**Kick-off: waiter robot for rental**

A firm that rents equipment to restaurants and event halls wants a wheeled, human-shaped waiter robot. It follows magnetic floor tape and carries dishes from kitchen to table on two trays, because its customers cannot find enough staff. Units change site every few weeks. Chairs hit them, children handle them and they are wiped with kitchen cleaners. The depot repairs them with hand tools.

- 200 units a year. Works cost up to 3,000 euros, with tooling spread over two years.
- 10 kg on each tray, both full at once. Each tray takes two 170 mm bowls side by side, and both rims lie 700 to 1,150 mm above the floor.
- 1,600 mm tall; 35 kg empty.
- Fits the firm's transport crate, 600 by 900 mm inside, and turns on the spot within a 1,200 mm circle.
- Travels at 0.8 m/s or more, and stops within 0.8 m when something blocks its way.
- The tape is 30 mm wide and 1.2 mm thick. With full trays it must start from rest against a crossing strip.
- With full trays it must not tip when a guest leans on the upper tray's front edge with 100 N.
- Working floors are level, but switched off and full it must stay put on a 1:20 ramp.
- The face takes a 50 N push from the front.
- 24 V system, 50 W average draw, 6 hours on a charge. It recharges within 9 hours from the firm's 24 V, 2 A chargers, by their 5.5 x 2.1 mm plug or by itself on a dock.
- Indoors, 0 to 40 °C. Jolts of 3 g, upright in a van with empty trays.
- Battery and electronics can be reached without taking the body off. Staff behind it can stop it with one press.

Processes and suppliers are open.

---

### What two full trays do to the robot

Two 170 mm bowls need 340 mm of tray floor. A tray of 324 by 444 mm outside gives 372 mm. To clear the chest, its middle lies 350 mm ahead of the turning axis. The front corners then sweep a 1,090 mm circle.

Payload and rack weigh about 24 kg. At the shoulders, 45 mm behind the axis, they ask 24 × 9.81 × 0.395 = 93 N·m. A leaning guest adds 100 × 0.557 = 56 N·m, perhaps all on one arm. I estimate the full robot at 58.5 kg, with its centre of mass 118 mm ahead of the axis and 615 mm high.

### Feet inside a round hem

The simplest chassis uses the driven wheels as front feet. Two motors end to end put the wheels 420 mm apart. Inside a round hem that fits the crate, their axle can then lie only about 115 mm forward, behind the centre of mass, so the robot would fall on its trays.

I put the driven wheels on the middle axis and add four swivel casters. The front pair stands close together and touches the floor 218 mm ahead. That leaves 100 mm of margin, or 57 N·m.

Leaning is the hard case. The robot first pitches 2° as the sprung wheels droop, which leaves 574 N × 79 mm = 45 N·m. The tray edge is then 330 mm ahead of the casters, so it tips at 137 N. Two 20 mm steel plates under the battery, at the very back, provide this. Without their 4.9 kg it would tip at about 70 N. An oval base would reach further forward without the weight, but would sweep guests' feet as it turns.

A push on the face tips the other way. The empty robot weighs 378 N, with its centre of mass about 3 mm behind the axis and 460 mm high. On its rear casters alone it would go over at 30 to 40 N, depending on how they stand. So an acetal heel hangs under the rear hem screw, 6 mm off the floor, which just clears the foot of a 1:20 ramp. Its edge lies 255 mm behind the axis. The robot leans back onto it by 4° at most, which leaves 378 N × 219 mm = 83 N·m, or 57 N at 1,455 mm.

### Keeping the driven wheels on the floor

Four casters already settle the base, so a fixed driven wheel could hang over a hollow. Each drive therefore sits on a welded steel arm, pivoted 150 mm ahead of the axle, with 8 mm of travel each way. The spring gives 36 N at 208 mm, or 50 N at the tyre, and the drive's own weight adds about 25 N. A locknut sets it.

A wheel straight on the gearhead would be cheaper. If the wheels carry the whole robot, each takes 287 N. At 25 mm of overhang that bends an 8 mm shaft with 7.2 N·m, or 143 MPa at every turn. A separate 12 mm axle in two 6001 bearings takes the load instead. The outer bearing sees 287 × 26 / 14 = 533 N, well within its rating. A jaw coupling passes only torque.

### Thrust for a strip of tape

The front casters carry about 360 N. A 25 mm radius wheel needs 0.32 of its load to mount a 1.2 mm edge, so 116 N. Two 40 W gearmotors with 4.2 N·m peak at 63.5 mm radius give 132 N. Their rated 2.1 N·m gives 66 N, enough for running. At 150 rpm the 127 mm wheels make 1.0 m/s. The tyres carry 150 N, and a thrust of 116 N presses on another 116 × 86 / 150 = 67 N, so they need a friction coefficient of 0.53.

Each motor has a power-off brake of 0.06 N·m. Through 20:1 it holds 0.06 × 20 / 0.0635 = 18.9 N a wheel, so 37.8 N for the pair, against 28.7 N on the ramp. When the robot stands slantwise there, one wheel needs about 16.5 N, and a brake of 0.05 N·m would give only 15.7. One much stronger than 0.06 would make the emergency stop too hard.

### Steel arms in a hollow figure

Moving arms would need a drive holding about 47 N·m at each shoulder, and the brief asks only for carrying. The arms are fixed.

Letting the plastic body carry them would put 47 N·m into a 3.5 mm wall at each shoulder. Over a 78 mm flange that is a steady couple of 600 N, and nylon creeps. So a 40 mm square steel mast stands on the base, and steel tubes run inside the arms to the hands. With full trays and the guest's whole weight on one arm, the 25 x 25 x 1.5 upper tube sees 102 N·m / 0.97 cm³ = 105 MPa, against 235. The mast sees 54 MPa. Spring pins carry the moments at elbow and shoulder, about 1 kN each at the elbow with full trays.

### Shells for 200 a year

Injection tools for a skirt 585 mm across would break the cost aim, and formed halves would need a long seam. Skirt, torso, head and arm shells are rotomoulded in nylon, 3 to 3.5 mm thick, then routed and painted. The process wants even walls and round corners, and its sizes scatter. Slots in the base plate, shims under the arms and slots at the torso's shoulders take that up.

The hatch and hem band are formed ABS. The band stands furthest forward at floor level, so it takes the knocks, and comes off with six screws. Elbow caps, shoulder collars and the face's mask and ledges are printed, which needs no tools. The tinted acrylic face window lies flush in the head, backed by the mask, so a push bears on ledges inside the head.

The frame is sawn steel tube and laser-cut steel plate, welded or folded, on a 5 mm aluminium base.

### A rack that guests touch

Both trays come from one press tool in 0.8 mm stainless steel, with the rim rolled under. Folded side plates hang the lower tray from two 5 mm straps, which are screwed to the hands. Exposed edges of the side plates and button box are to get a 0.3 mm chamfer, which isn't drawn yet.

### Power, sensing and leads

A 24 V, 15 Ah pack holds 360 Wh, or 7.2 hours at 50 W. The charging socket and the dock contacts each have a blocking diode, so the unused inlet stays dead.

The motor drivers press through gap pads on an aluminium panel. At a held peak I estimate 3.4 W × 15 K/W = 51 K, so 91 °C in 40 °C air. How much warmer the closed skirt gets is to be worked out, for the battery too. Eight ultrasonic heads in two rows look for people and for low obstacles. Tape sensors, card reader, radio, speech module and screen are bought.

The stop button cuts the motor relay and both brake coils, and leaves the logic on. One loom climbs the mast to a connector at the waist. Rack, head and charging inlets have their own plugs.

Plugs of different kinds do not interchange. If left and right leads of one kind did, the robot would steer wrongly, so the right encoder, driver and motor plugs have more ways than the left ones. Each driver board is fitted with the sockets of its side. Brake and supply leads may change sides, as both sides switch together.

### Building it and getting back in

Casters, drives, mast, counterweight, battery and panel go on the open base. The joined skirt and torso drop over the mast. Hem band, heel, arms, rack and head follow, then the hatch and a bought bow tie.

The panel faces the hatch. The battery lifts out through its 206 by 296 mm opening after two strap screws. The base leaves room to draw each wheel off its axle.

### Check against the brief

- **Size:** met. 1,600 mm tall, about 585 by 805 mm for the 600 by 900 crate, turning in 1,090 mm of 1,200.
- **Mass:** missed, 38.5 kg against 35. The counterweight is the price of the leaning case. Braking needs it too, so I ask the firm whether it takes the extra weight.
- **Trays:** bowls and heights met, with rims at 788 and 1,028 mm, within 700 to 1,150. For the payload the steel tubes have margin; trays and spot welds are to be tested.
- **Speed:** met, 1.0 m/s against 0.8.
- **Stopping:** 0.63 m of 0.8 at 0.8 m/s², which leaves 0.17 s for sensing delay and ramp; to be tested.
- **Tape start:** 132 N against 116, with rolling drag still to come off; to be tested, on wet floors too. If the tyres slip, the front casters must be larger.
- **Leaning guest:** met by calculation, 137 N against 100.
- **Ramp:** met by calculation, 37.8 N against 28.7 when it faces straight up or down, and 18.9 N against about 16.5 on one wheel when it stands slantwise.
- **Face push:** not shown. Empty with blocked wheels it takes a steady 57 N at mid-face, but 83 / 1.527 = 54 N at the top edge, too near 50 for an estimated centre of mass. That must be measured; if it falls short, the heel must reach further back, and hang higher to clear the ramp. A sudden shove is to be worked out, and tested with the face itself.
- **Van jolts, temperature:** to be tested.
- **Cleaners, chairs:** to be tested. Alcohol can craze acrylic, so the firm must name its cleaners.
- **Repair:** mostly screws, but the arm shells are bonded; how the depot replaces one is to be worked out.
- **Run time:** 7.2 hours if the draw is 50 W; to be tested.
- **Recharge:** 7.5 hours at full current, plus the taper; to be tested. On the dock, screen, radio and floor sensors draw 7.8 W, which makes it about 9, so they must sleep there. The dock isn't in the model yet. Seven cells need 29.4 V plus the diode's drop: I ask the firm whether its chargers give that.
- **Access and stop button:** met. Battery and panel lie behind the hatch; the taped face and ear lenses lift off for their boards. The button is on the back, 1,016 mm up.
- **Cost:** not costed; the sum against 3,000 euros is due before release. Rotomoulding, formed ABS, printed small parts, the shared tray tool and bought modules serve it.

Weak spots: braking at 0.8 m/s² leaves the rear casters almost unloaded, so the controller ramps its own stops. The stop button's brakes act at once, with 37.8 N / 58.5 kg = 0.65 m/s² plus drag. A hard stop while driving down a ramp could tip it. With its wheels blocked, a push from behind at head height tips the full robot forward at about 30 N. Smooth feet at the front of the hem, just off the floor, must catch it in both cases. This need is missed: their reach and clearance have to be worked out for 50 N at face height, beside the swivelling casters, and tested for catching on edges. The heel needs that last test too. Edges above 1.2 mm must be taken rolling.

### Too easily pushed over

The model that follows still lacks the front feet. They hold up its release.

design.py (build123d, millimetres) builds the pieces and their assembly, and ends with product, the parts list, where each made piece names the folder of its shop programs. Part 1 of 3:

FILE: design.py
"""Tape-guided waitress robot. It faces +x, its left is +y, and the origin lies on the floor under the drive axle."""
from functools import cache
from itertools import accumulate
from math import cos, exp, hypot, pi, radians, sin, sqrt, tan

from build123d import *


SKIRT_WALL, TORSO_WALL, ARM_WALL, HEAD_WALL = 3.5, 3.5, 3, 3
HEM_Z, WAIST_Z, ELBOW_Z, PALM_Z, CHIN_Z, HEIGHT = 72, 865, 908, 990, 1332, 1600
EDGE_R, HEM_R = 6, 8
# The shells are parted at the shoulders and elbows
# Rows: height, back, front, right, left, widest line, fullness (2 is an ellipse), hollow of the breastbone
SKIRT_ROWS = [(z, x - a, x + a, -b, b, x, 2, 0) for z, x, a, b in [
    (60, 2, 295, 295), (180, 1, 279, 279), (310, 0, 259, 259), (445, -1, 236, 236), (533, -3, 217, 218),
    (621, -7, 193, 196), (700, -10, 167, 173), (770, -12, 141, 151), (827, -14, 118, 131), (875, -16, 101, 116)]]
TORSO_ROWS = [(z, back, front, -half, half, mid, n, dip) for z, back, front, half, mid, n, dip in [
    (855, -121, 90, 120, -16, 2, 0), (895, -121, 86, 117, -17, 2.1, 0), (940, -126, 89, 120, -20, 2.3, 0),
    (985, -134, 99, 127, -23, 2.5, 1), (1022, -140, 119, 134, -26, 2.7, 4), (1058, -143, 143, 140, -28, 2.9, 10),
    (1095, -145, 152, 145, -31, 3, 13), (1130, -146, 144, 148, -36, 2.9, 11), (1162, -146, 126, 152, -41, 2.6, 7),
    (1192, -144, 102, 156, -45, 2.35, 3), (1221, -136, 79, 159, -46, 2.15, 0), (1241, -125, 60, 158, -45, 2, 0),
    (1254, -115, 49, 146, -43, 2, 0), (1262, -107, 42, 122, -40, 2, 0), (1270, -100, 37, 93, -36, 2, 0),
    (1279, -94, 31, 69, -32, 2, 0), (1290, -87, 25, 57, -31, 2, 0), (1303, -82, 20, 51, -31, 2, 0),
    (1316, -81, 19, 50, -31, 2, 0), (1330, -81, 19, 50, -31, 2, 0), (1346, -81, 19, 50, -31, 2, 0)]]
UPPER_ARM_ROWS = [(z, x - a, x + a, inner, outer, x, n, 0) for z, x, a, inner, outer, n in [
    (900, 4, 36, 138, 214, 2.1), (965, -5, 37, 143, 220, 2.1), (1030, -16, 39, 148, 226, 2.1),
    (1085, -27, 41, 151, 230, 2.1), (1128, -36, 43, 146, 232, 2.1), (1162, -42, 47, 128, 233, 2.2),
    (1190, -43, 51, 108, 233, 2.3), (1214, -44, 50, 100, 228, 2.3), (1232, -44, 43, 102, 217, 2.3),
    (1244, -44, 32, 113, 202, 2.2), (1250, -44, 19, 131, 186, 2.1), (1252, -44, 6, 153, 167, 2)]]
# Rows along the forearm and hand: x, inner side, outer side, underside, top, fullness
FOREARM_ROWS = [(x, inner, outer, low, top, (inner + outer) / 2, n, 0) for x, inner, outer, low, top, n in [
    (-41, 169, 183, 898, 922, 2), (-37, 156, 195, 876, 938, 2.1), (-28, 143, 207, 855, 950, 2.3),
    (-14, 132, 216, 838, 956, 2.5), (6, 128, 219, 832, 954, 2.6), (32, 126, 212, 838, 938, 2.5),
    (64, 125, 201, 851, 923, 2.3), (105, 124, 193, 868, 934, 2.2), (155, 124, 187, 888, 950, 2.2),
    (205, 126, 183, 909, 967, 2.2), (250, 127, 181, 929, 984, 2.3), (292, 121, 186, 945, 998, 2.4),
    (335, 108, 199, 954, 1006, 2.5), (375, 104, 198, 960, 1007, 2.6), (410, 106, 187, 965, 1004, 2.6),
    (435, 112, 179, 969, 1000, 2.5), (450, 121, 169, 973, 996, 2.3), (457, 133, 157, 978, 991, 2.1)]]
SHOULDER_Y, SHOULDER_GAP, SHOULDER_SLOT = 150, 1, (60, 40)  # the torso can rise or sink 10 on the arms
FINGER_X = 456  # the hand under the tray has no separate fingers
BACK_X = -126  # flat for the controls on the back
NECK_X, NECK_D, NECK_STOCK, NECK_SCREW_Z = -31, 100, 9, 1319
SPIGOT_D, SPIGOT_L, SPIGOT_STOCK, SPIGOT_HOLE = 92.4, 28, 0.5, 12
HEAD_R, HEAD_RISE = 132, 145
HEAD_Z = HEIGHT - HEAD_RISE
EAR_Z, EAR_Y, EAR_D, EAR_FLARE, EAR_HOLE = 1478, 147, 92, 22, 68
LENS_D, LENS_EDGE, LENS_CROWN, LENS_SPIGOT, LENS_POCKET = 80, 2, 6, 8, 58
FACE_W, FACE_H, FACE_R, FACE_SIDE_R, FACE_GAP, FACE_CLEAT = 196, 144, 28, 240, 0.3, (70, 18, 3)
WINDOW_T, MASK_T, CLEAT_RIB = 1.7, 1.3, (20, 3, 0.5)
FACE_DEPTH = WINDOW_T + MASK_T
EYE = [(45 + 6 * k, 36 - drop) for k, drop in zip(range(-4, 5), (20, 14, 8, 3, 0, 3, 8, 14, 20))]
FACE_LAMPS = [(-y, z) for y, z in EYE[::-1]] + EYE + [(8 * k, -50 + 1.2 * k * k) for k in range(-3, 4)]
FACE_POSTS, POST_D, POST_BORE, FACE_BOARD_X = [(y, z) for y in (-44, 44) for z in (-52, 52)], 8, 2.2, 96
LAMP_DEPTH, LAMP_L, LAMP_SEAT, LAMP_LEADS = WINDOW_T + 2.9, 6, 5.4, 3.6
HATCH_W, HATCH_H, HATCH_R, HATCH_Z, HATCH_T, HATCH_LEDGE = 250, 340, 30, 370, 2.5, 22
HATCH_SCREWS = [(z, 180 + side * angle) for z, angle in ((255, 25), (485, 30)) for side in (1, -1)]
SONAR_D, SONAR_TILT, SONAR_ANGLES = 20, 15, (-48, -16, 16, 48)
SONARS, LOW_SONARS = ([(z, angle) for angle in SONAR_ANGLES] for z in (530, 118))
SPEAKER_Z, SPEAKER_HOLE = 735, 3
SPEAKER_HOLES = [(0, 0)] + [(10 * r * cos(k * pi / 3 / r), 10 * r * sin(k * pi / 3 / r)) for r in (1, 2, 3) for k in range(6 * r)]
SOCKET_AT, SOCKET_D = (150, 205), 8
HEM_X, HEM_BOLT_R, HEM_OPENING, HEM_TAB, HEM_STUD, RIVET_NUT_D = SKIRT_ROWS[0][5], 246, 281, 50, 20, 9
HEM_ANGLES = (-120, -60, 0, 60, 120, 180)
HEM_BOLTS = [(HEM_BOLT_R * cos(radians(a)), HEM_BOLT_R * sin(radians(a))) for a in HEM_ANGLES]
SKIRT_BOLTS = HEM_BOLTS[:-1]  # the rear one holds only the band and the heel: the skirt passes over the counterweight there
WAIST_OPENING, WAIST_OPENING_X = (116, 142, 15), -32
WAIST_BOLTS = [(x, side * y) for x, y in ((-45, 87), (46, 48)) for side in (1, -1)]
BAND_X, BAND_R, BAND_Z, BAND_H, BAND_T, BAND_DRAFT, BAND_OPENING, BAND_TAB = 16, 286, 33.3, 36, 2.7, 4, 277, 30
CONTACT_ANGLE, CONTACT_Z, CONTACT_D, CONTACT_HEAD, CONTACT_L = 28, 54, 18, 3, 20  # in front: the robot drives forward onto its dock
BOW_AT, BOW_LEAN, TIE_Z, TIE_H = (35.5, 0, 1291), 22, 1283, 22
BOW_ROWS = [(y, -h, h, x - t, x + t, 0, 2.6, 0) for y, h, t, x in [
    (5, 9, 5, 0), (18, 17, 8, 1), (34, 27, 10, 0), (48, 32, 9, -2), (57, 31, 6, -4), (61, 26, 2, -5)]]

# ---- Tray rack
TRAY_X, TRAY_L, TRAY_W, TRAY_R, TRAY_DEPTH, TRAY_T, TRAY_RIM, TRAY_DRAFT, TRAY_BEAD = 350, 324, 444, 44, 32, 0.8, 21, 16, 2
STRAP_T, STRAP_W, STRAP_WAIST, STRAP_PITCH, STRAP_END, STRAP_BEND = 5, 26, 10, 90, 28, 6.5
UPPER_RIM_Z, LOWER_RIM_Z = PALM_Z + STRAP_T + TRAY_DEPTH + TRAY_T, 788
SIDE_T, SIDE_FOOT, SIDE_TOP, SIDE_KNEE, SIDE_FLANGE = 1.5, 232, 194, 140, 13
SIDE_Y, SIDE_H = TRAY_W / 2 - 5, UPPER_RIM_Z - TRAY_T - LOWER_RIM_Z
ARCH_A, ARCH_B, ARCH_HOLE = 90, 95, 12
ARCH_HOLES = [(103 * cos(radians(a)), 118 * sin(radians(a))) for a in range(14, 167, 19)]
BOX_L, BOX_H, BOX_D, BOX_T, BOX_Z, BOX_POSTS = 190, 92, 22, 1, 972, [(38, -20), (-38, -20)]
BUTTON_W, BUTTON_H, BUTTON_T, BUTTON_PITCH, LEAD_HOLE = 96, 88, 7, 60, 14
EDGE_BREAK = 0.3  # chamfer on the cut edges of the side plates and button case, which guests touch

# ---- Chassis
# With 10 kg on each tray the robot weighs 58.5 kg, 100 behind the front casters' contact and 615 high: 57.5 N m hold it down.
# The sprung wheels take 33 N m of that, less while they brake. The rear casters keep a load to 0.87 m/s2; it then pitches 2 degrees on the wheels' droop, and overturns at 7.3 degrees.
BASE_Z, BASE_T, BASE_D, WELL_YS, WELL_RIM = 66, 5, 500, (177, 248), 22
BASE_TOP = BASE_Z + BASE_T
CASTERS = [(234, 86), (234, -86), (-156, 152), (-156, -152)]  # as far out as they can swivel inside the hem band
CASTER_D, CASTER_TRAIL, CASTER_PLATE, CASTER_PITCH, CASTER_T = 50, 16, 54, 40, 2.5
CASTER_BOLTS = [(x + i * CASTER_PITCH / 2, y + j * CASTER_PITCH / 2) for x, y in CASTERS for i in (-1, 1) for j in (-1, 1)]
BRACKET_T = 2
TAPE_X, TAPE_Z, TAPE_PITCH, TAPE_FLANGE_X = 130, 39, 120, 113
READER_X, READER_Z, READER_H, READER_PITCH, READER_SPACER = 74, 32, 14, 72, (12, 4.6)
WEIGHT_X, WEIGHT_R, WEIGHT_W, WEIGHT_T, WEIGHT_PLATES, WEIGHT_BOLTS = -204, 272, 300, 20, 2, [(-216, 118), (-216, -118)]
WEIGHT_TOP = BASE_TOP + WEIGHT_PLATES * WEIGHT_T
BATTERY_X, BATTERY, PAD_T, HOLDER_W, HOLDER_FOOT = -205, (84, 150, 140), 2, 22, 24
HOLDER_X, HOLDER_PITCH, HOLDER_LIP = -216, 186, 18
HOLDER_Z, HOLDER_H = WEIGHT_TOP + BRACKET_T, BATTERY[2] + 2 * PAD_T
BATTERY_Z = HOLDER_Z + PAD_T
HEM_SPACER_D, HEM_SPACER_L, HEM_TAP, TOMMY_D, TOMMY_DROP = 12, BASE_Z - BAND_Z - BAND_T, 12, 4, 8
HEEL_D, HEEL_EDGE, HEEL_SEAT, HEEL_GAP = 24, 3, 8, 6  # the gap clears the foot of a 1:20 ramp
GROMMET_D, BASE_GROMMETS = 28, [(70, -72), (-68, -72)]

# ---- Wheel drives
TRACK, WHEEL_D, WHEEL_W, RIM_D = 420, 127, 32, 102
AXLE_Z = WHEEL_D / 2
MOTOR_FACE, MOTOR_CIRCLE, MOTOR_SHAFT, MOTOR_Y, PILOT_BORE, PILOT_D = 60, 70, 8, 136, 34, 33.95
MOTOR_BOLTS = [(i * MOTOR_CIRCLE / sqrt(8), j * MOTOR_CIRCLE / sqrt(8)) for i in (-1, 1) for j in (-1, 1)]
SWING_T, SWING_W, SWING_TOP, SWING_ANGLE = 3, 44, 106.5, 3  # 8 mm each way at the tyre
SWING_Y, HOUSING_Y = MOTOR_Y + SWING_W / 2, MOTOR_Y + SWING_W
PIVOT_X, PIVOT_Z, PIN_D, PIN_HEAD, PIN_HOLE, BUSH_D, CLEVIS_W, CLEVIS_PITCH = 150, 86, 7.95, (12, 2.5), 8.1, 10, 53, 20
PIN_GROOVE, PIN_L = CLEVIS_W + 0.5, CLEVIS_W + 4
BEARING_BORE, BEARING_D, BEARING_W, SPACER_L, SPACER_D, SHOULDER_D = 12, 28, 8, 6, 27.8, 24
BEARING_SPAN, END_PLAY = 2 * BEARING_W + SPACER_L, 0.1
JOURNAL_D, SEAT_D = 12.01, 28.01  # m5 and H7 for bearing 6001
FLANGE_D, FLANGE_T, BOSS_D, BOSS_L, PILOT_L, RING_GROOVE = 82, 6, 38, 25.5, 2.5, (29.4, 1.3)
AXLE_START, COLLAR_D, COLLAR_L, HUB_L, SLIP_D, CLIP_GROOVE = -19.5, 16, 5, 20, 11.97, (11.5, 1.1)
HUB_AT = BEARING_SPAN + COLLAR_L
AXLE_END, AXLE_TAP, AXLE_FLAT = HUB_AT + HUB_L - 0.5, 11, 12
KEY_W, KEY_L, KEY_SEAT, KEY_AT = 4, 14, 2.5, HUB_AT + HUB_L / 2  # DIN 6885
COUPLING_Y, COUPLING_D, COUPLING_L, COUPLING_SCREWS = MOTOR_Y + 6, 25, 30, (6, 24)
SPRING_X, SPRING_D, SPRING_WIRE, SPRING_L, SPRING_FREE, SPRING_COILS = -58, 20, 1.8, 45, 57.5, 6  # 75 N at each tyre, set by the locknut
SWING_ENDS, SWING_TABS, SWING_TAB = (SPRING_X - 16, PIVOT_X + 12), (-45, PIVOT_X - 20), 24
CAP_D, CAP_T, CAP_NOSE_D, CAP_NOSE_L, CAP_BORE, BUFFER_L = 22, 4, 15, 33.65, 8.3, 14.5

# ---- Mast and arm irons
MAST_X, MAST, MAST_Z, TUBE_WALL, TUBE_R, IRON, PAD = -45, 40, 112, 1.5, 3, 25, 8
FOOT_XS, FOOT_L, FOOT_W, FOOT_PITCH, CHEEK_T, CHEEK_TOP = (-95, 160), 100, 30, 76, 2, 195
SHOULDER_Z, IRON_WALL, IRON_R = 1192, 2, 4  # wall and corner of the stubs and forearm irons
SADDLE, CLAMP_W, CLAMP_PITCH, CLAMP_Y = (54, 80), 28, 35, 26
CLAMP_BOLTS = [(i * CLAMP_PITCH / 2, j * CLAMP_Y) for j in (1, -1) for i in (1, -1)]
SHIM_T, SHIMS = 2.5, 4  # none to eight, to bring the arms level with the moulded shoulders
SADDLE_Z = SHOULDER_Z - IRON / 2 - SHIMS * SHIM_T
MAST_L = SADDLE_Z - PAD - MAST_Z
HAND_Y, HAND_T, HAND_TAB, HAND_BEND, HAND_END = 155, 8, 42, 10, 408
PAD_Y = HAND_Y + IRON / 2
STUB_FLANGE, STUB_T, SHOULDER_PITCH, SHOULDER_PINS, ROLL_PIN = (32, 78), 6, 43, [(0, 33), (0, -33)], 5  # ISO 8752
STUB_L = PAD_Y - STUB_T - 6.5
UPPER_LEAN, UPPER_OVER, UPPER_L = 9, 28, 356
FORE_AT, FORE_RISE, FORE_BACK, FORE_L, ELBOW_BOLTS, ELBOW_PINS = (15, 868), 20, 21, 311, (-2, 14), (-14, 26)
HAND_BOLTS = [TRAY_X - STRAP_PITCH / 2, TRAY_X + STRAP_PITCH / 2]
TRAY_HOLES, TRAY_HOLE = [(x - TRAY_X, s * HAND_Y) for s in (1, -1) for x in HAND_BOLTS], 10  # each screw floats 2 every way
TRAY_WASHER = (6.4, 19, 2)
ARM_HOLE, ARM_HOLE_AT, ARM_WINDOW = 50, (2, 181), (40, 84, 5)
ELBOW_HOLE, ELBOW_HOLE_AT, ELBOW_SPIGOT = 66, (3, 178), (65, 12)
PALM_SLOT, PALM_SLOT_AT = (160, IRON + 1, 3.5), (354, HAND_Y + 0.35)  # bonded to the hand plate along its inner edge
ELBOW_CAP, WRIST_HOLE, WRIST_HOLE_AT = (52, 15), 12, (335, 976)

# ---- Electrics
PCB_T, STANDOFF_L = 1.6, 10
# Most of it stands on one panel that faces the hatch. Places on the panel count from the hatch's middle, as seen from behind.
PANEL_W, PANEL_YS, PANEL_T, PANEL_BAR, PANEL_PITCH, PANEL_BARS = 240, (-160, 150), 2, (72, 16, 6), 56, (58, -80)
PANEL_X = MAST_X - MAST / 2 - PANEL_BAR[2]
PANEL_BOLTS, PANEL_GROMMETS = [(s * PANEL_PITCH / 2, y) for y in PANEL_BARS for s in (1, -1)], [(-99, -22), (99, -22), (36, 122)]
CONTROLLER, CONTROLLER_HOLES = (90, 160), [(x, y) for x in (-26, 26) for y in (-74, 74)]
CONTROLLER_PLUGS = {name: (x, 18 * k - 63) for x, names in (
    (-38, ("supply", "left encoder", "speech", "screen", "stop", "radio", "right encoder", "relay")),
    (38, ("left driver", "front tape", "rear tape", "reader", "sonar", "button", "face", "right driver"))) for k, name in enumerate(names)}
CONTROLLER_PLUGS |= {"sense": (0, 72), "left brake": (0, 30), "right brake": (0, 44)}
DRIVER, DRIVERS_AT, DRIVER_HOLES = (64, 52), [(-68, -78), (68, -78)], [(x, y) for x in (-27, 27) for y in (-21, 21)]
DRIVER_PLUGS, BRIDGE_X = {"supply": (-25, 0), "motor": (25, 0), "signal": (0, 21)}, -3
FACE_BOARD, FACE_PLUGS = (156, 116, 22), {"supply": (0, -22), "left ear": (-58, -22), "right ear": (58, -22)}
EAR_BOARD = 66
MODULE, MODULE_PITCH, MODULES_AT = (70, 48, 22), 82, {"converter": ((79, 99), 90), "radio": ((-50, -132), 0), "speech": ((50, -132), 0)}
RAIL_X, RAIL_Y, RAIL_L, RAIL_PITCH, RAIL_H = -42, 105, 118, 106, 7.5  # EN 60715 top hat, 35 wide
UNIT_W = {"left clamp": 6, "fuse": 18, "breaker": 18, "relay": 16, "terminal": 10, "charge fuse": 8, "socket diode": 6, "dock diode": 6, "right clamp": 6}
UNIT_X = {kind: start + width / 2 for (kind, width), start in zip(UNIT_W.items(), accumulate(UNIT_W.values(), initial=RAIL_X - sum(UNIT_W.values()) / 2))}
UNIT_H, UNIT_STEP, UNIT_SCREW = 64, 42, 28
SCREEN_Z, SCREEN, SCREEN_CUT, SCREEN_BOLTS = 1128, (188, 146), (178, 118, 7), [(y, z) for y in (-60, 60) for z in (-66, 66)]
SWITCH_Z, SWITCH_Y, STOP_D, POWER_D = 1016, 32, 22, 19
BAFFLE_X, SPEAKER_PITCH, SPEAKER_D = 104, 54, 60
CONNECTOR, CONNECTOR_Z, LOOM_T, LOOM_TIES = (40, 12, 40), 920, 6, (560, 680, 820)
PLUG_D, PLUG_L, PLUG_RISE = 10, 56, 6.5
LEAD_CLIP, LEAD_CLIP_BORE, LEAD_CLIP_RISE, LEAD_CLIP_ANGLES = 10, 2, 2.5, (22, 10)

UP, DOWN = (Align.CENTER, Align.CENTER, Align.MIN), (Align.CENTER, Align.CENTER, Align.MAX)
SIDES = (1, -1)  # left, right
CLEAR, WASHER_T = {4: 4.5, 5: 5.5, 6: 6.6, 8: 9}, 1.6
INSERT_D, CLINCH_D, STANDOFF_D, BOX_POST_D, HEAD_HOLE, BAND_HOLE = 5, {4: 5.4, 5: 6.4}, 4.2, 7.1, 11, 7.5
FORE = Location((FORE_AT[0], 0, FORE_AT[1]), (0, -FORE_RISE, 0))  # x runs up the forearm
UPPER = Location((MAST_X, 0, SHOULDER_Z), (0, -UPPER_LEAN, 0))  # z runs up the upper arm
PANEL = Location(Plane((PANEL_X, 0, HATCH_Z), x_dir=(0, -1, 0), z_dir=(-1, 0, 0)))  # z runs from the panel's back toward the hatch


# ================================================================ Sculpted bodies
def row_at(rows, s):
    """The row at the running index s, on curves that pass through the rows without overshoot."""
    steps = [hypot(b[0] - a[0], max(abs(v - u) for u, v in zip(a[1:5], b[1:5]))) for a, b in zip(rows, rows[1:])]
    rates = [[(v - u) / h for u, v in zip(a, b)] for a, b, h in zip(rows, rows[1:], steps)]
    inner = [[2 * p * q / (p + q) if p * q > 0 else 0 for p, q in zip(a, b)] for a, b in zip(rates, rates[1:])]
    slopes = [rates[0], *inner, rates[-1]]
    k = min(max(int(s), 0), len(steps) - 1)
    t, h = s - k, steps[k]
    return [(1 + 2 * t) * (1 - t) ** 2 * a + t * (1 - t) ** 2 * h * p + t * t * (3 - 2 * t) * b + t * t * (t - 1) * h * q
            for a, b, p, q in zip(rows[k], rows[k + 1], slopes[k], slopes[k + 1])]


def row_point(row, turn):
    """A point of the row's oval, so many radians round from its front."""
    level, back, front, right, left, mid, fullness, dip = row
    r = (abs(cos(turn)) ** fullness + abs(sin(turn)) ** fullness) ** (-1 / fullness)
    along, across = r * cos(turn), r * sin(turn)
    depth = front - mid - dip * exp(-(4 * across) ** 2) if along > 0 else mid - back
    return Vector(mid + depth * along, (left + right + (left - right) * across) / 2, level)


def skin_points(rows, s, turns):
    """Points of the skin with their outward normals."""
    below, row, above = (row_at(rows, s + step) for step in (-0.01, 0, 0.01))
    for t in turns:
        around, up = row_point(row, t + 0.01) - row_point(row, t - 0.01), row_point(above, t) - row_point(below, t)
        yield row_point(row, t), around.cross(up).normalized()


def skin(rows, inset=0, points=24, at=Plane.XY, per_row=2):
    """The solid lofted through the rows, or what lies inset below its surface."""
    last, sections = per_row * (len(rows) - 1), []
    for k in range(last + 1):
        ring = [p - n * inset for p, n in skin_points(rows, k / per_row, [pi / 2 + 2 * pi * i / points for i in range(points)])]
        if k in (0, last):
            level = sum(p.Z for p in ring) / points
            ring = [Vector(p.X, p.Y, level) for p in ring]
        ring = [at.from_local_coords(p) for p in ring]
        sections.append(Wire([Edge.make_spline(ring, periodic=True, parameters=list(range(points + 1)))]))
    return Solid.make_loft(sections)


def on_skirt(z, angle):
    """The place on the skirt at this height, so many degrees round from the front."""
    low, high = 0, len(SKIRT_ROWS) - 1
    while high - low > 1e-7:
        s = (low + high) / 2
        low, high = (s, high) if row_at(SKIRT_ROWS, s)[0] < z else (low, s)
    (point, normal), = skin_points(SKIRT_ROWS, low, [radians(angle)])
    return facing(point, normal, Vector(0, 0, 1).cross(normal))


def prism(plane, width, height, radius, length, grow=0):
    """A bar of rounded section that stands on the plane."""
    with BuildPart() as bar:
        with BuildSketch(plane):
            RectangleRounded(width + 2 * grow, height + 2 * grow, radius + grow)
        extrude(amount=length)
    return bar.part


def hatch_prism(grow):
    return prism(Plane.YZ.shift_origin((0, 0, HATCH_Z)), HATCH_W, HATCH_H, HATCH_R, -320, grow)


def face_outline(grow):
    with BuildSketch() as outline:
        Rectangle(2 * FACE_W, FACE_H + 2 * grow)
        for side in SIDES:
            with Locations(Location((side * (FACE_SIDE_R - FACE_W / 2), 0), 90)):
                Circle(FACE_SIDE_R + grow, mode=Mode.INTERSECT)
        fillet(outline.vertices(), FACE_R + grow)
    return outline.sketch


def face_prism(grow):
    return Solid.extrude((on_face(0, 0, 0) * face_outline(grow)).face(), (HEAD_R + 10, 0, 0))


def drill(places, d, depth=None):
    """Holes in the piece being built: through all of it, or to depth on both sides of each place."""
    with Locations(*places):
        Cylinder(d / 2, 2 * (depth or 2000), mode=Mode.SUBTRACT)


def holes(points, d):
    """Round holes in the sketch being drawn."""
    with Locations(*points):
        Circle(d / 2, mode=Mode.SUBTRACT)


def facing(at, way, x_dir=None):
    """The place at a point whose z runs that way."""
    return Location(Plane(at, x_dir=x_dir, z_dir=way))


def level_edges(shape, z):
    return [e for e in shape.edges() if all(abs((e @ t).Z - z) < 0.01 for t in (0, 0.3, 0.7))]


@cache
def skirt_body(inset):
    with BuildPart() as body:
        add(skin(SKIRT_ROWS, inset, 32))
        split(bisect_by=Plane.XY.offset(HEM_Z + inset))
        split(bisect_by=Plane.XY.offset(WAIST_Z - inset), keep=Keep.BOTTOM)
        fillet(level_edges(body, HEM_Z + inset) + level_edges(body, WAIST_Z - inset), HEM_R - inset)
    return body.part


@cache
def torso_body(inset):
    with BuildPart() as body:
        add(skin(TORSO_ROWS, inset, 48))
        split(bisect_by=Plane.XY.offset(WAIST_Z + inset))
        fillet(level_edges(body, WAIST_Z + inset), EDGE_R - inset)
        with Locations((BACK_X + inset, 0, CHIN_Z + NECK_STOCK - inset)):
            Box(400, 2 * (SHOULDER_Y - SHOULDER_GAP - inset), 600, align=(Align.MIN, Align.CENTER, Align.MAX), mode=Mode.INTERSECT)
    return body.part


@cache
def upper_arm_body(inset):
    with BuildPart() as body:
        add(skin(UPPER_ARM_ROWS, inset, per_row=3))
        split(bisect_by=Plane.XY.offset(ELBOW_Z + inset))
        with Locations((0, SHOULDER_Y + inset, 1085)):  # flat against the torso, from the armpit up
            Box(300, 100, 200, align=(Align.CENTER, Align.MAX, Align.MIN), mode=Mode.SUBTRACT)
        d, length = ELBOW_SPIGOT
        with Locations(Location((*ELBOW_HOLE_AT, ELBOW_Z - length + inset), 90)):  # plugs into the forearm
            Cylinder(d / 2 - inset, length + 1, align=UP)
        fillet(level_edges(body, ELBOW_Z - length + inset), 4 - inset)
        if inset:
            with Locations(Location((*ELBOW_HOLE_AT, ELBOW_Z + inset), 90)):
                Cone(d / 2 - inset, d / 2 - inset / 3, 2 * inset / 3, align=DOWN)
    return body.part


@cache
def forearm_body(inset):
    with BuildPart() as body:
        add(skin(FOREARM_ROWS, inset, at=Plane.YZ))
        with BuildSketch(Plane.XZ) as side:  # the elbow's seat for the upper arm, and the flat palm
            Polygon((-80, 800), (FINGER_X, 800), (FINGER_X, PALM_Z), (160, PALM_Z), (44, ELBOW_Z), (-80, ELBOW_Z), align=None)
            fillet(side.vertices().sort_by_distance((44, ELBOW_Z))[0], 10)
            fillet(side.vertices().sort_by_distance((FINGER_X, PALM_Z))[0], HEM_R)
            if inset:
                offset(amount=-inset)
        extrude(amount=-300, mode=Mode.INTERSECT)
    return body.part


def skull(inset):
    with BuildPart() as ball:
        with BuildSketch(Plane.XZ.shift_origin((NECK_X, 0, HEAD_Z))):
            Ellipse(HEAD_R - inset, HEAD_RISE - inset)
            split(bisect_by=Plane.YZ, keep=Keep.BOTTOM)
        revolve(axis=Axis((NECK_X, 0, 0), (0, 0, 1)))
    return ball.part


@cache
def head_body(inset):
    with BuildPart() as body:
        add(skull(inset))
        split(bisect_by=Plane.XY.offset(CHIN_Z + inset))
        flare = radians(EAR_FLARE)
        tip = EAR_D / 2 + inset * (tan(flare) - 1 / cos(flare))
        for side in (1, -1):  # ear pods
            with BuildPart(Plane((NECK_X, side * (EAR_Y - inset), EAR_Z), x_dir=(0, 0, 1), z_dir=(0, -side, 0))) as pod:
                Cone(tip, tip + 75 * tan(flare), 75, align=UP)
                fillet(pod.edges().filter_by(GeomType.CIRCLE).sort_by(SortBy.RADIUS)[0], EDGE_R - inset)
        fillet([e for e in body.edges().filter_by(GeomType.BSPLINE) if abs((e @ 0).Y) > 50], 16 + inset)
        with Locations((NECK_X, 0, CHIN_Z - SPIGOT_L + inset)):  # neck spigot, routed to size
            Cylinder(SPIGOT_D / 2 + SPIGOT_STOCK - inset, SPIGOT_L + 5, align=UP)
        fillet(level_edges(body, CHIN_Z - SPIGOT_L + inset), EDGE_R - inset)
        if inset > 0:
            fillet(min(level_edges(body, CHIN_Z + inset), key=lambda e: e.length), inset)
    return body.part


# ================================================================ Shells
def hem_opening(centre, radius, tab, bolts):
    """A round opening that leaves a tab at each hem bolt"""
    with BuildSketch() as opening:
        with Locations((centre, 0)):
            Circle(radius)
        with Locations(*[Rot(0, 0, angle) * Pos(HEM_BOLT_R + 37, 0) for angle in HEM_ANGLES[:len(bolts)]]):
            Rectangle(100, tab, mode=Mode.SUBTRACT)
        fillet(opening.vertices(), 7)
    return opening.sketch


def waist_opening():
    return prism(Plane((WAIST_OPENING_X, 0, WAIST_Z - 8)), *WAIST_OPENING, 16)


def hatch_screws():
    return [on_skirt(*p) for p in HATCH_SCREWS]


def skirt_holes():
    """Places, diameter and depth of each set of drilled holes."""
    grille = on_skirt(SPEAKER_Z, 0)
    return [(hanging(SKIRT_BOLTS, HEM_Z), RIVET_NUT_D, 6), (upright(WAIST_BOLTS, WAIST_Z), RIVET_NUT_D + 3, 6),
            ([on_skirt(*p) for p in SONARS + LOW_SONARS], SONAR_D, 8), (hatch_screws(), INSERT_D, 9), ([on_skirt(*SOCKET_AT)], SOCKET_D + 0.2, 8),
            ([grille * Pos(*p) for p in SPEAKER_HOLES], SPEAKER_HOLE, 12)]


def make_skirt():
    with BuildPart() as skirt:
        add(skirt_body(0))
        add(skirt_body(SKIRT_WALL), mode=Mode.SUBTRACT)
        extrude(Pos(0, 0, HEM_Z) * hem_opening(HEM_X, HEM_OPENING, HEM_TAB, SKIRT_BOLTS), 6, both=True, mode=Mode.SUBTRACT)
        add([waist_opening(), hatch_prism(-HATCH_LEDGE)], mode=Mode.SUBTRACT)
        for hole_set in skirt_holes():
            drill(*hole_set)
    return skirt.part


def make_hatch():
    with BuildPart() as hatch:
        add(skin(SKIRT_ROWS, -HATCH_T, 32) & hatch_prism(0))
        add(skin(SKIRT_ROWS, 0, 32), mode=Mode.SUBTRACT)
        drill(hatch_screws(), CLEAR[4] + 0.5, 6)
    return hatch.part


def band_body(inset, over=0):
    """The hem band's pan, solid, rising over its rim by that much."""
    slope = tan(radians(BAND_DRAFT))
    with BuildPart() as pan:
        with Locations((BAND_X, 0, BAND_Z + inset)):
            Cone(BAND_R - inset - (BAND_H - inset) * slope, BAND_R - inset + over * slope, BAND_H - inset + over, align=UP)
        fillet(level_edges(pan, BAND_Z + inset), EDGE_R - inset)
    return pan.part


def on_band(angle):
    """The place on the hem band at the contacts' height, so many degrees round from the front."""
    radius = BAND_R - (BAND_Z + BAND_H - CONTACT_Z) * tan(radians(BAND_DRAFT))
    return Location((BAND_X, 0, CONTACT_Z), (0, 0, angle)) * Location((radius, 0, 0), (0, 90 + BAND_DRAFT, 0))


def dock_contacts():
    return [on_band(s * CONTACT_ANGLE) for s in SIDES]


def make_hem_band():
    with BuildPart() as band:
        add(band_body(0))
        add(band_body(BAND_T, 1), mode=Mode.SUBTRACT)
        extrude(Pos(0, 0, BAND_Z) * hem_opening(BAND_X, BAND_OPENING, BAND_TAB, HEM_BOLTS), 6, both=True, mode=Mode.SUBTRACT)
        drill(HEM_BOLTS, BAND_HOLE)
        drill(dock_contacts(), CLEAR[6], 6)
    return band.part


def on_back(y, z):
    return facing((BACK_X, y, z), (-1, 0, 0), (0, -1, 0))


def on_neck(radius):
    return [facing((NECK_X + s * radius, 0, NECK_SCREW_Z), (s, 0, 0)) for s in SIDES]


def torso_holes():
    return [(hanging(WAIST_BOLTS, WAIST_Z), RIVET_NUT_D, 6),
            ([on_back(y, SCREEN_Z + z) for y, z in SCREEN_BOLTS], INSERT_D, 6), ([on_back(-SWITCH_Y, SWITCH_Z)], STOP_D + 0.5, 6),
            ([on_back(SWITCH_Y, SWITCH_Z)], POWER_D + 0.5, 6), (on_neck(NECK_D / 2), CLEAR[4], 6)]


def make_torso():
    with BuildPart() as torso:
        add(torso_body(0))
        add(torso_body(TORSO_WALL), mode=Mode.SUBTRACT)
        split(bisect_by=Plane.XY.offset(CHIN_Z), keep=Keep.BOTTOM)
        add([waist_opening(), prism(Plane(on_back(0, SCREEN_Z)).offset(1), *SCREEN_CUT, -8)], mode=Mode.SUBTRACT)
        with BuildSketch(Plane.XZ.shift_origin((MAST_X, 0, SHOULDER_Z))):
            SlotOverall(*SHOULDER_SLOT, rotation=90)
        extrude(amount=SHOULDER_Y, both=True, mode=Mode.SUBTRACT)
        for hole_set in torso_holes():
            drill(*hole_set)
    return torso.part


def arm_window():
    return Plane((MAST_X, SHOULDER_Y - 1, SHOULDER_Z), x_dir=(1, 0, 0), z_dir=(0, 1, 0))


@cache
def make_left_upper_arm():
    with BuildPart() as arm:
        add(upper_arm_body(0))
        add(upper_arm_body(ARM_WALL), mode=Mode.SUBTRACT)
        drill([(*ARM_HOLE_AT, ELBOW_Z - ELBOW_SPIGOT[1])], ARM_HOLE, 5)
        add(prism(arm_window(), *ARM_WINDOW, 6), mode=Mode.SUBTRACT)
    return arm.part


def make_right_upper_arm():
    return mirror(make_left_upper_arm(), Plane.XZ)


def make_shoulder_collar():
    """Centres the arm's shell on its stub. Its boss rides in the torso's slot, so that no bond bridges frame and shells"""
    with BuildPart() as collar:
        with BuildPart(Plane.XY.offset(-SHOULDER_GAP)) as boss:
            Cylinder(SHOULDER_SLOT[1] / 2 - 0.5, TORSO_WALL + 3, align=DOWN)
            chamfer(boss.edges().group_by(Axis.Z)[0], 1)
        add([prism(Plane.XY, *ARM_WINDOW, -SHOULDER_GAP, 3), prism(Plane.XY, *ARM_WINDOW, ARM_WALL + 1, -0.7)])
        chamfer(collar.edges().group_by(Axis.Z)[-1], 0.8)
        with BuildSketch():
            RectangleRounded(IRON + 1, IRON + 1, IRON_R)
            with Locations((IRON / 2, 0)):  # for the button's lead
                SlotOverall(9, 4)
            with GridLocations(0, SHOULDER_PITCH, 1, 2):  # for the key of the shoulder screws
                Circle(3.5)
        extrude(amount=10, both=True, mode=Mode.SUBTRACT)
    return collar.part


def elbow_cap_outline(grow):
    """The opening on the elbow's inner side through which the irons are bolted"""
    with BuildSketch(Plane(FORE * Location((sum(ELBOW_BOLTS) / 2, HAND_Y, 0), (90, 0, 0)))) as slot:
        SlotOverall(ELBOW_CAP[0] + 2 * grow, ELBOW_CAP[1] + 2 * grow)
    return slot.sketch


@cache
def make_left_forearm():
    with BuildPart() as arm:
        add(forearm_body(0))
        add(forearm_body(ARM_WALL), mode=Mode.SUBTRACT)
        drill([(*ELBOW_HOLE_AT, ELBOW_Z)], ELBOW_HOLE, 5)
        add(prism(Plane((*PALM_SLOT_AT, PALM_Z + 1)), *PALM_SLOT, -9), mode=Mode.SUBTRACT)
        extrude(elbow_cap_outline(0), 40, mode=Mode.SUBTRACT)
        drill([facing((WRIST_HOLE_AT[0], HAND_Y + 40, WRIST_HOLE_AT[1]), (0, 1, 0))], WRIST_HOLE, 12)
    return arm.part


def make_right_forearm():
    return mirror(make_left_forearm(), Plane.XZ)


@cache
def make_left_elbow_cap():
    with BuildPart() as cap:
        extrude(elbow_cap_outline(2), 40)  # the rim stops on the forearm's skin
        add(forearm_body(0), mode=Mode.SUBTRACT)
        extrude(elbow_cap_outline(-0.2), 40)
        add(forearm_body(-1), mode=Mode.INTERSECT)
        add(forearm_body(ARM_WALL), mode=Mode.SUBTRACT)
    return cap.part


def make_right_elbow_cap():
    return mirror(make_left_elbow_cap(), Plane.XZ)


def make_head():
    with BuildPart() as head:
        add(head_body(0))
        add(head_body(HEAD_WALL), mode=Mode.SUBTRACT)
        add([face_prism(FACE_GAP), Pos(NECK_X, 0, CHIN_Z - SPIGOT_L) * ring(SPIGOT_D, NECK_D, SPIGOT_L)], mode=Mode.SUBTRACT)
        drill([facing((NECK_X, 0, EAR_Z), (0, 1, 0))], EAR_HOLE)
        drill([(NECK_X, 0, CHIN_Z - SPIGOT_L)], SPIGOT_HOLE, 6)
        drill(on_neck(SPIGOT_D / 2), INSERT_D, 6)
    return head.part


def face_x(y, z, inset):
    """How far the face lies ahead of the neck's axis, at that depth below its surface."""
    r = HEAD_R - inset
    return r * sqrt(1 - (y / r) ** 2 - (z / (HEAD_RISE - inset)) ** 2)


def on_face(x, y, z, x_dir=(0, 1, 0)):
    return facing((NECK_X + x, y, HEAD_Z + z), (1, 0, 0), x_dir)


def cleat_rib(side=1, grow=0):
    return prism(Plane(on_face(0, 0, side * ((FACE_H - CLEAT_RIB[1]) / 2 + FACE_GAP))), *CLEAT_RIB, HEAD_R, grow)


def make_face_cleat():
    """Bonded behind the opening's edge, as a ledge for the face. Its rib stops on that edge and keys into the mask"""
    with BuildPart() as cleat:
        add([skull(HEAD_WALL) & prism(Plane(on_face(0, 0, FACE_H / 2)), *FACE_CLEAT, HEAD_R), skull(WINDOW_T + 0.2) & cleat_rib()])
        add(skull(HEAD_WALL + 2), mode=Mode.SUBTRACT)
    return cleat.part


def make_face_window():
    with BuildPart() as window:
        add(skull(0) & face_prism(0))
        add(skull(WINDOW_T), mode=Mode.SUBTRACT)
    return window.part


def make_face_mask():
    """Hides and carries the board. Each lamp drops into its seat from the front, which sets its height and guides its leads"""
    with BuildPart() as mask:
        for places, rise in ((FACE_POSTS, 0), (FACE_LAMPS, 1)):
            with BuildSketch(Plane(on_face(FACE_BOARD_X + rise, 0, 0))):
                with Locations(*places):
                    Circle(POST_D / 2)
            extrude(amount=HEAD_R - FACE_BOARD_X)
        add(face_prism(0) - skull(FACE_DEPTH))
        add(skull(WINDOW_T), mode=Mode.INTERSECT)
        add([cleat_rib(side, 0.25) for side in SIDES], mode=Mode.SUBTRACT)
        drill([on_face(FACE_BOARD_X, y, z) for y, z in FACE_POSTS], POST_BORE, 10)
        drill([on_face(0, y, z) for y, z in FACE_LAMPS], LAMP_LEADS)
        with Locations(*[on_face(face_x(y, z, LAMP_DEPTH) - LAMP_L, y, z) for y, z in FACE_LAMPS]):
            Cylinder(LAMP_SEAT / 2, 20, align=UP, mode=Mode.SUBTRACT)
    return mask.part


def make_ear_lens():
    rim, spigot = LENS_D / 2, EAR_HOLE / 2 - 0.2
    with BuildPart() as lens:
        with BuildSketch(Plane.XZ):
            with BuildLine():
                Polyline((0, LENS_CROWN), (0, -1), (LENS_POCKET / 2, -1), (LENS_POCKET / 2, -LENS_SPIGOT), (spigot - 0.5, -LENS_SPIGOT),
                         (spigot, 0.5 - LENS_SPIGOT), (spigot, 0), (rim, 0), (rim, LENS_EDGE))
                TangentArc((0, LENS_CROWN), (rim, LENS_EDGE), tangent=(1, 0))
            make_face()
        revolve(axis=Axis.Z)
    return lens.part


def make_tie_band():
    with BuildPart() as band:
        with Locations((NECK_X, 0, TIE_Z)):
            Cylinder(90, TIE_H, align=UP)
        add(skin(TORSO_ROWS, -1.3, 48), mode=Mode.INTERSECT)
        add(skin(TORSO_ROWS, -0.05, 48), mode=Mode.SUBTRACT)
    return band.part


def make_bow_tie():
    """Two gathered wings and a knot."""
    with BuildPart() as bow:
        add(skin(BOW_ROWS, points=16, at=Plane.ZX, per_row=3))
        for fan in (-14, 14):  # folds
            with Locations(Location((8, 0, 0), (fan, 0, 0)) * Location((0, 32, 0), (0, 0, -7)) * Pos(3, 0, 0)):
                Cylinder(5, 80, rotation=(90, 0, 0), mode=Mode.SUBTRACT)
        mirror(about=Plane.XZ)
        with BuildPart() as knot:
            with Locations((1, 0, 0)):
                Box(20, 20, 27)
            fillet(knot.edges(), 6)
    return bow.part


# ================================================================ Sheet, tube and turned pieces
def folded(plane, points, t, radius=None):
    """The section of a strip of thickness t, folded along a middle line through the points."""
    with BuildSketch(plane) as section:
        with BuildLine():
            FilletPolyline(*points, radius=(radius or t) + t / 2)
        trace(line_width=t)
    return section.sketch


def turned(*points):
    """A piece turned about z from its half section (radius, z)."""
    with BuildPart() as piece:
        with BuildSketch(Plane.XZ):
            Polygon(*points, align=None)
        revolve(axis=Axis.Z)
    return piece.part


def ring(bore, outside, length):
    return turned((bore / 2, 0), (outside / 2, 0), (outside / 2, length), (bore / 2, length))


def square_tube(plane, size, wall, radius, length):
    with BuildPart() as tube:
        with BuildSketch(plane):
            RectangleRounded(size, size, radius)
            RectangleRounded(size - 2 * wall, size - 2 * wall, radius - wall, mode=Mode.SUBTRACT)
        extrude(amount=length)
    return tube.part


def tray_form(grow):
    """What fills the tray and covers its rim, grown into the sheet by that much."""
    lean = radians(TRAY_DRAFT)
    rim = TRAY_RIM - grow * (1 / cos(lean) - tan(lean))
    with BuildPart() as form:
        with BuildSketch(Plane.XY.offset(-grow)):
            RectangleRounded(TRAY_L - 2 * rim, TRAY_W - 2 * rim, TRAY_R - rim)
        extrude(amount=-TRAY_DEPTH, taper=TRAY_DRAFT)
        fillet(level_edges(form, -TRAY_DEPTH - grow), 8 + grow)
        with Locations((0, 0, -grow)):
            Box(TRAY_L + 100, TRAY_W + 100, 20, align=UP)
        fillet([e for e in level_edges(form, -grow) if abs(e.center().X) < TRAY_L / 2 and abs(e.center().Y) < TRAY_W / 2], 4 - grow)
    return form.part


def tray_outline(grow=0):
    """Where the flat rim ends and the bead begins."""
    with BuildSketch() as outline:
        RectangleRounded(TRAY_L + 2 * (grow - TRAY_BEAD), TRAY_W + 2 * (grow - TRAY_BEAD), TRAY_R + grow - TRAY_BEAD)
    return outline.sketch


def tray_pan(flange):
    """The drawn pan, with so much flange beyond its rim."""
    with BuildPart() as pan:
        extrude(tray_outline(flange), 50, both=True)
        add(tray_form(TRAY_T), mode=Mode.INTERSECT)
        add(tray_form(0), mode=Mode.SUBTRACT)
    return pan.part


def make_tray():
    r = TRAY_BEAD
    with BuildPart() as tray:
        add(tray_pan(0))
        with BuildSketch(Plane.XZ.shift_origin((TRAY_L / 2 - r, 0, -r))):  # rolled under, so that no finger meets the cut edge
            Circle(r)
            Circle(r - TRAY_T, mode=Mode.SUBTRACT)
            Rectangle(2 * r, 2 * r, align=(Align.MAX, Align.MIN), mode=Mode.SUBTRACT)
        sweep(path=tray_outline().wire())
    return tray.part


def make_side_plate():
    t, bend, box = SIDE_T, 2 * SIDE_T, BOX_Z - LOWER_RIM_Z
    with BuildPart() as plate:
        extrude(folded(Plane.YZ, [(t - SIDE_FLANGE, t / 2), (t / 2, t / 2), (t / 2, SIDE_H - t / 2), (t - SIDE_FLANGE, SIDE_H - t / 2)], t), SIDE_FOOT, both=True)
        with BuildSketch(Plane.XZ):
            Polygon((0, -1), (SIDE_FOOT / 2, -1), (SIDE_FOOT / 2, bend), (SIDE_TOP / 2, SIDE_KNEE), (SIDE_TOP / 2, SIDE_H + 1), (0, SIDE_H + 1), align=None)
            mirror(about=Plane.YZ)
            SlotOverall(2 * (ARCH_B + bend), 2 * ARCH_A, rotation=90, mode=Mode.SUBTRACT)
            holes(ARCH_HOLES, ARCH_HOLE)
            holes([(x, box + z) for x, z in BOX_POSTS], CLEAR[4])  # the button box fits either side
            holes([(0, box)], LEAD_HOLE)
        extrude(amount=20, both=True, mode=Mode.INTERSECT)
    return plate.part

def make_tray_strap():
    y, z = SIDE_Y - STRAP_T / 2, STRAP_T / 2
    with BuildPart() as strap:
        extrude(folded(Plane.YZ, [(-y, STRAP_END), (-y, z), (y, z), (y, STRAP_END)], STRAP_T, STRAP_BEND), STRAP_W / 2, both=True)
        with BuildSketch():
            with GridLocations(0, 2 * HAND_Y, 1, 2):
                Circle(TRAY_HOLE / 2)
            with GridLocations(STRAP_WAIST + STRAP_W, 0, 2, 1):
                SlotOverall(2 * HAND_Y - IRON - 10, STRAP_W, rotation=90)
        extrude(amount=STRAP_T, mode=Mode.SUBTRACT)
    return strap.part


def make_upper_tray():
    with BuildPart() as tray:
        add(make_tray())
        drill(TRAY_HOLES, TRAY_HOLE)
    return tray.part


def make_button_case():
    t, top = BOX_T, BOX_D - BOX_T / 2
    with BuildPart() as case:
        for plane, span, width in ((Plane.XZ, BOX_L, BOX_H), (Plane.YZ, BOX_H, BOX_L)):
            half = (span - t) / 2
            extrude(folded(plane, [(-half, 0), (-half, top), (half, top), (half, 0)], t), width / 2 - 3 * t, both=True)
        drill(BOX_POSTS, BOX_POST_D)
        drill([(0, s * BUTTON_PITCH / 2) for s in SIDES], CLEAR[4])
        drill([(0, 0)], LEAD_HOLE)
    return case.part


FOOT_BOLTS = [(x, s * FOOT_PITCH / 2) for x in FOOT_XS for s in SIDES]
CLEVIS_BOLTS = [(PIVOT_X, s * SWING_Y + k * CLEVIS_PITCH / 2) for s in SIDES for k in SIDES]
BRACKET_BOLTS = [(s * TAPE_FLANGE_X, k * TAPE_PITCH / 2) for s in SIDES for k in SIDES]
READER_BOLTS = [(READER_X, s * READER_PITCH / 2) for s in SIDES]
HOLDER_BOLTS = [(HOLDER_X, s * HOLDER_PITCH / 2) for s in SIDES]
BASE_CLINCH_NUTS = {4: BRACKET_BOLTS + READER_BOLTS, 5: HOLDER_BOLTS}


def make_base_plate():
    with BuildPart() as plate:
        with BuildSketch() as outline:
            Circle(BASE_D / 2)
            with Locations(*HEM_BOLTS, *WEIGHT_BOLTS):
                Circle(14)
            with Locations(*CASTERS[2:]):
                RectangleRounded(CASTER_PLATE + 4, CASTER_PLATE + 4, 9)
            with Locations((CASTERS[0][0], 0)):
                RectangleRounded(CASTER_PLATE + 4, 2 * CASTERS[0][1] + CASTER_PLATE + 4, 9)
            RectangleRounded(WHEEL_D + 72, 2 * (WELL_YS[1] + WELL_RIM), WELL_RIM)
            with Locations((BAND_X, 0)):
                Circle(BAND_R - BAND_T - 4, mode=Mode.INTERSECT)
            with BuildSketch(mode=Mode.SUBTRACT) as well:  # room for the motors, and to draw each wheel off its axle
                Rectangle(84, TRACK)
                with GridLocations(0, sum(WELL_YS), 1, 2):
                    Rectangle(WHEEL_D + 12, WELL_YS[1] - WELL_YS[0])
                fillet(well.vertices(), 8)
            holes(CASTER_BOLTS, CLEAR[6])
            holes(FOOT_BOLTS + WEIGHT_BOLTS, CLEAR[8])
            holes(CLEVIS_BOLTS, CLEAR[5])
            holes([(SPRING_X, s * SWING_Y) for s in SIDES], CLEAR[8] - 0.6)
            holes(BASE_GROMMETS, GROMMET_D)
            with PolarLocations(HEM_BOLT_R, len(HEM_BOLTS)):  # slots take up the skirt's scatter
                SlotOverall(10.6, CLEAR[6], mode=Mode.SUBTRACT)
            for thread, points in BASE_CLINCH_NUTS.items():
                holes(points, CLINCH_D[thread])
        extrude(outline.sketch, BASE_T)
    return plate.part


def make_counterweight():
    """Lies under the battery, as far back as the skirt allows, against the overhanging trays."""
    with BuildPart() as weight:
        with BuildSketch() as outline:
            Circle(WEIGHT_R)
            with Locations((WEIGHT_X, 0)):
                Rectangle(WEIGHT_R, WEIGHT_W, align=(Align.MAX, Align.CENTER), mode=Mode.INTERSECT)
            fillet(outline.vertices(), 4)
            holes(WEIGHT_BOLTS, CLEAR[8])
            holes(HOLDER_BOLTS, CLEAR[6])
            holes(HEM_BOLTS[-1:], WEIGHT_T)  # clears the rear hem spacer's nut
        extrude(amount=WEIGHT_T)
    return weight.part


DRIVER_POSTS = [(x + u, y + v) for x, y in DRIVERS_AT for u, v in DRIVER_HOLES]
BOARD_POSTS = DRIVER_POSTS + [(y, -x) for x, y in CONTROLLER_HOLES]
MODULE_BOLTS = [tuple((Location(*place) * Pos(s * MODULE_PITCH / 2, 0)).position)[:2] for place in MODULES_AT.values() for s in SIDES]
RAIL_BOLTS = [(RAIL_X + s * RAIL_PITCH / 2, RAIL_Y) for s in SIDES]


def make_panel():
    low, high = PANEL_YS
    with BuildPart() as panel:
        with BuildSketch():
            with Locations((0, (low + high) / 2)):
                RectangleRounded(PANEL_W, high - low, 15)
            holes(PANEL_BOLTS, CLEAR[6])
            holes(PANEL_GROMMETS, GROMMET_D)
            holes(BOARD_POSTS, STANDOFF_D)
            holes(RAIL_BOLTS + MODULE_BOLTS, CLINCH_D[4])
        extrude(amount=PANEL_T)
    return panel.part


def stud(z, length):
    """Half section of an M6 stud with its relief, from a shoulder at z."""
    return [(2.3, z), (2.3, z + 2), (3, z + 2), (3, z + length - 0.7), (2.3, z + length), (0, z + length)]


def make_hem_spacer():
    """Tapped at its foot, with a stud on top that goes in with thread lock, and a cross hole for a tommy bar."""
    r, length = HEM_SPACER_D / 2, HEM_SPACER_L
    with BuildPart() as post:
        add(turned((0, HEM_TAP + 5.5), (2.5, HEM_TAP + 4), (2.5, HEM_TAP), (3, HEM_TAP), (3, 0), (r - 0.5, 0), (r, 0.5),
                   (r, length - 0.5), (r - 0.5, length), *stud(length, HEM_STUD)))
        drill([facing((0, 0, length - TOMMY_DROP), (0, 1, 0))], TOMMY_D)
    return post.part


def make_heel():
    """Hangs just off the floor behind the rear casters, and catches the empty robot when its face is pushed."""
    r, hole, head, top = HEEL_D / 2, CLEAR[6] / 2, HEAD_HOLE / 2, BAND_Z - WASHER_T - HEEL_GAP
    return turned((head, 0), (r - HEEL_EDGE, 0), (r, HEEL_EDGE), (r, top), (hole, top), (hole, top - HEEL_SEAT), (head, top - HEEL_SEAT))


def make_dock_contact():
    r = CONTACT_D / 2
    return turned((0, -CONTACT_HEAD), (r, -CONTACT_HEAD), (r, 0), *stud(0, CONTACT_L))


def make_tape_bracket():
    t = BRACKET_T
    with BuildPart() as bracket:
        extrude(folded(Plane.XZ, [(TAPE_FLANGE_X - 8, BASE_Z - t / 2), (TAPE_X - t / 2, BASE_Z - t / 2), (TAPE_X - t / 2, TAPE_Z - 7)], t), TAPE_PITCH / 2 + 10, both=True)
        drill([(TAPE_FLANGE_X, s * TAPE_PITCH / 2) for s in SIDES], CLEAR[4])
        with BuildSketch(Plane.YZ.offset(TAPE_X)):
            with Locations(*[(s * (TAPE_PITCH / 2 - 15), TAPE_Z + 4) for s in SIDES]):
                SlotOverall(15, CLEAR[4], rotation=90)
        extrude(amount=-t, mode=Mode.SUBTRACT)
    return bracket.part


READER_SPACER_L = BASE_Z - READER_Z - READER_H


def make_reader_spacer():
    return ring(READER_SPACER[1], READER_SPACER[0], READER_SPACER_L)


def make_battery_tray():
    """Its lips stop the battery fore and aft; its ears lie under the strap's feet."""
    t = BRACKET_T
    x, strap = BATTERY[0] / 2 + t + t / 2, HOLDER_X - BATTERY_X
    with BuildPart() as tray:
        extrude(folded(Plane.XZ, [(-x, HOLDER_LIP), (-x, t / 2), (x, t / 2), (x, HOLDER_LIP)], t), HOLDER_W, both=True)
        add(prism(Plane((strap, 0, 0)), HOLDER_W, HOLDER_PITCH + 16, 4, t))
        drill([(strap, s * HOLDER_PITCH / 2) for s in SIDES], CLEAR[5])
    return tray.part


def make_battery_strap():
    t = BRACKET_T
    y, z = BATTERY[1] / 2 + PAD_T + t / 2, HOLDER_H + t / 2
    with BuildPart() as strap:
        extrude(folded(Plane.YZ, [(-y - HOLDER_FOOT, t / 2), (-y, t / 2), (-y, z), (y, z), (y, t / 2), (y + HOLDER_FOOT, t / 2)], t), HOLDER_W / 2, both=True)
        drill([(0, s * HOLDER_PITCH / 2) for s in SIDES], CLEAR[5] + 1)
    return strap.part


def make_speaker_bracket():
    t, height = BRACKET_T, SPEAKER_PITCH + 18
    with BuildPart() as bracket:
        extrude(folded(Plane.XY, [(MAST_X - 14, (MAST + t) / 2), (30, (MAST + t) / 2), (55, 46), (BAFFLE_X - t / 2, 46), (BAFFLE_X - t / 2, -height / 2)], t), height / 2, both=True)
        with BuildSketch(Plane.YZ.offset(BAFFLE_X)):
            Circle(SPEAKER_D / 2)
            with GridLocations(SPEAKER_PITCH, SPEAKER_PITCH, 2, 2):
                Circle(CLEAR[4] / 2)
        extrude(amount=-t, mode=Mode.SUBTRACT)
    return bracket.part


def make_swing_cheek():
    """One cheek of a swing arm carries the motor, the other the axle's housing. Their pilot bores are bored in line after welding."""
    low, (rear, front) = AXLE_Z - 32, SWING_ENDS
    with BuildPart() as cheek:
        with BuildSketch() as outline:
            Polygon((-32, low), (32, low), (32, 82), (front, 76), (front, SWING_TOP), (rear, SWING_TOP), (rear, 88), (-32, 88), align=None)
            fillet([v for v in outline.vertices() if v.Y < SWING_TOP - 1], 4)
            holes([(0, AXLE_Z)], PILOT_BORE)
            holes([(u, AXLE_Z + v) for u, v in MOTOR_BOLTS], CLEAR[5])
            holes([(PIVOT_X, PIVOT_Z)], BUSH_D)
            with Locations(*[(x, SWING_TOP) for x in SWING_TABS]):
                Rectangle(SWING_TAB + 0.3, 2 * SWING_T, mode=Mode.SUBTRACT)
        extrude(amount=SWING_T)
    return cheek.part


def make_swing_web():
    """Its tabs place the two cheeks for welding; the spring bears on its tail."""
    rear, front = SWING_ENDS
    with BuildPart() as web:
        with BuildSketch():
            with Locations(((rear + front) / 2, 0)):
                Rectangle(front - rear, SWING_W - 2 * SWING_T)
            with Locations(*[(x, 0) for x in SWING_TABS]):
                Rectangle(SWING_TAB, SWING_W)
            with Locations((SPRING_X, 0)):
                SlotOverall(16, 9.5, mode=Mode.SUBTRACT)
        extrude(amount=SWING_T)
    return web.part


def make_clevis():
    y, z, rise = (CLEVIS_W - SWING_T) / 2, SWING_T / 2, PIVOT_Z - BASE_TOP
    with BuildPart() as clevis:
        extrude(folded(Plane.YZ, [(-y, rise + 11), (-y, z), (y, z), (y, rise + 11)], SWING_T), 11, both=True)
        drill([facing((0, 0, rise), (0, 1, 0))], PIN_HOLE)
        drill([(0, s * CLEVIS_PITCH / 2) for s in SIDES], CLEAR[5])
    return clevis.part


def make_pivot_pin():
    r, (head, high), groove = PIN_D / 2, PIN_HEAD, PIN_GROOVE  # groove for DIN 6799 6
    return turned((0, -high), (head / 2, -high), (head / 2, 0), (r, 0), (r, groove), (3, groove), (3, groove + 0.8), (r, groove + 0.8),
                  (r, PIN_L - 0.8), (r - 0.8, PIN_L), (0, PIN_L))


def make_bearing_housing():
    pilot, seat, ring_at = PILOT_D / 2, SEAT_D / 2, BEARING_SPAN + END_PLAY  # groove for DIN 472 28
    with BuildPart() as housing:
        add(turned((SHOULDER_D / 2, -PILOT_L), (pilot - 0.5, -PILOT_L), (pilot, 0.5 - PILOT_L), (pilot, 0), (FLANGE_D / 2, 0),
                   (FLANGE_D / 2, FLANGE_T - 0.5), (FLANGE_D / 2 - 0.5, FLANGE_T), (BOSS_D / 2, FLANGE_T), (BOSS_D / 2, BOSS_L - 0.5),
                   (BOSS_D / 2 - 0.5, BOSS_L), (seat + 0.5, BOSS_L), (seat, BOSS_L - 0.5), (seat, ring_at + RING_GROOVE[1]),
                   (RING_GROOVE[0] / 2, ring_at + RING_GROOVE[1]), (RING_GROOVE[0] / 2, ring_at), (seat, ring_at), (seat, 0), (SHOULDER_D / 2, 0)))
        drill(MOTOR_BOLTS, CLEAR[5])
    return housing.part


def make_bearing_spacer():
    return ring(SHOULDER_D, SPACER_D, SPACER_L)


AXLE_SPACER_BORE = BEARING_BORE + 0.2


def make_axle_spacer():
    return ring(AXLE_SPACER_BORE, COLLAR_D, SPACER_L)


CLIP_AT = -END_PLAY - CLIP_GROOVE[1]  # groove for DIN 471 12
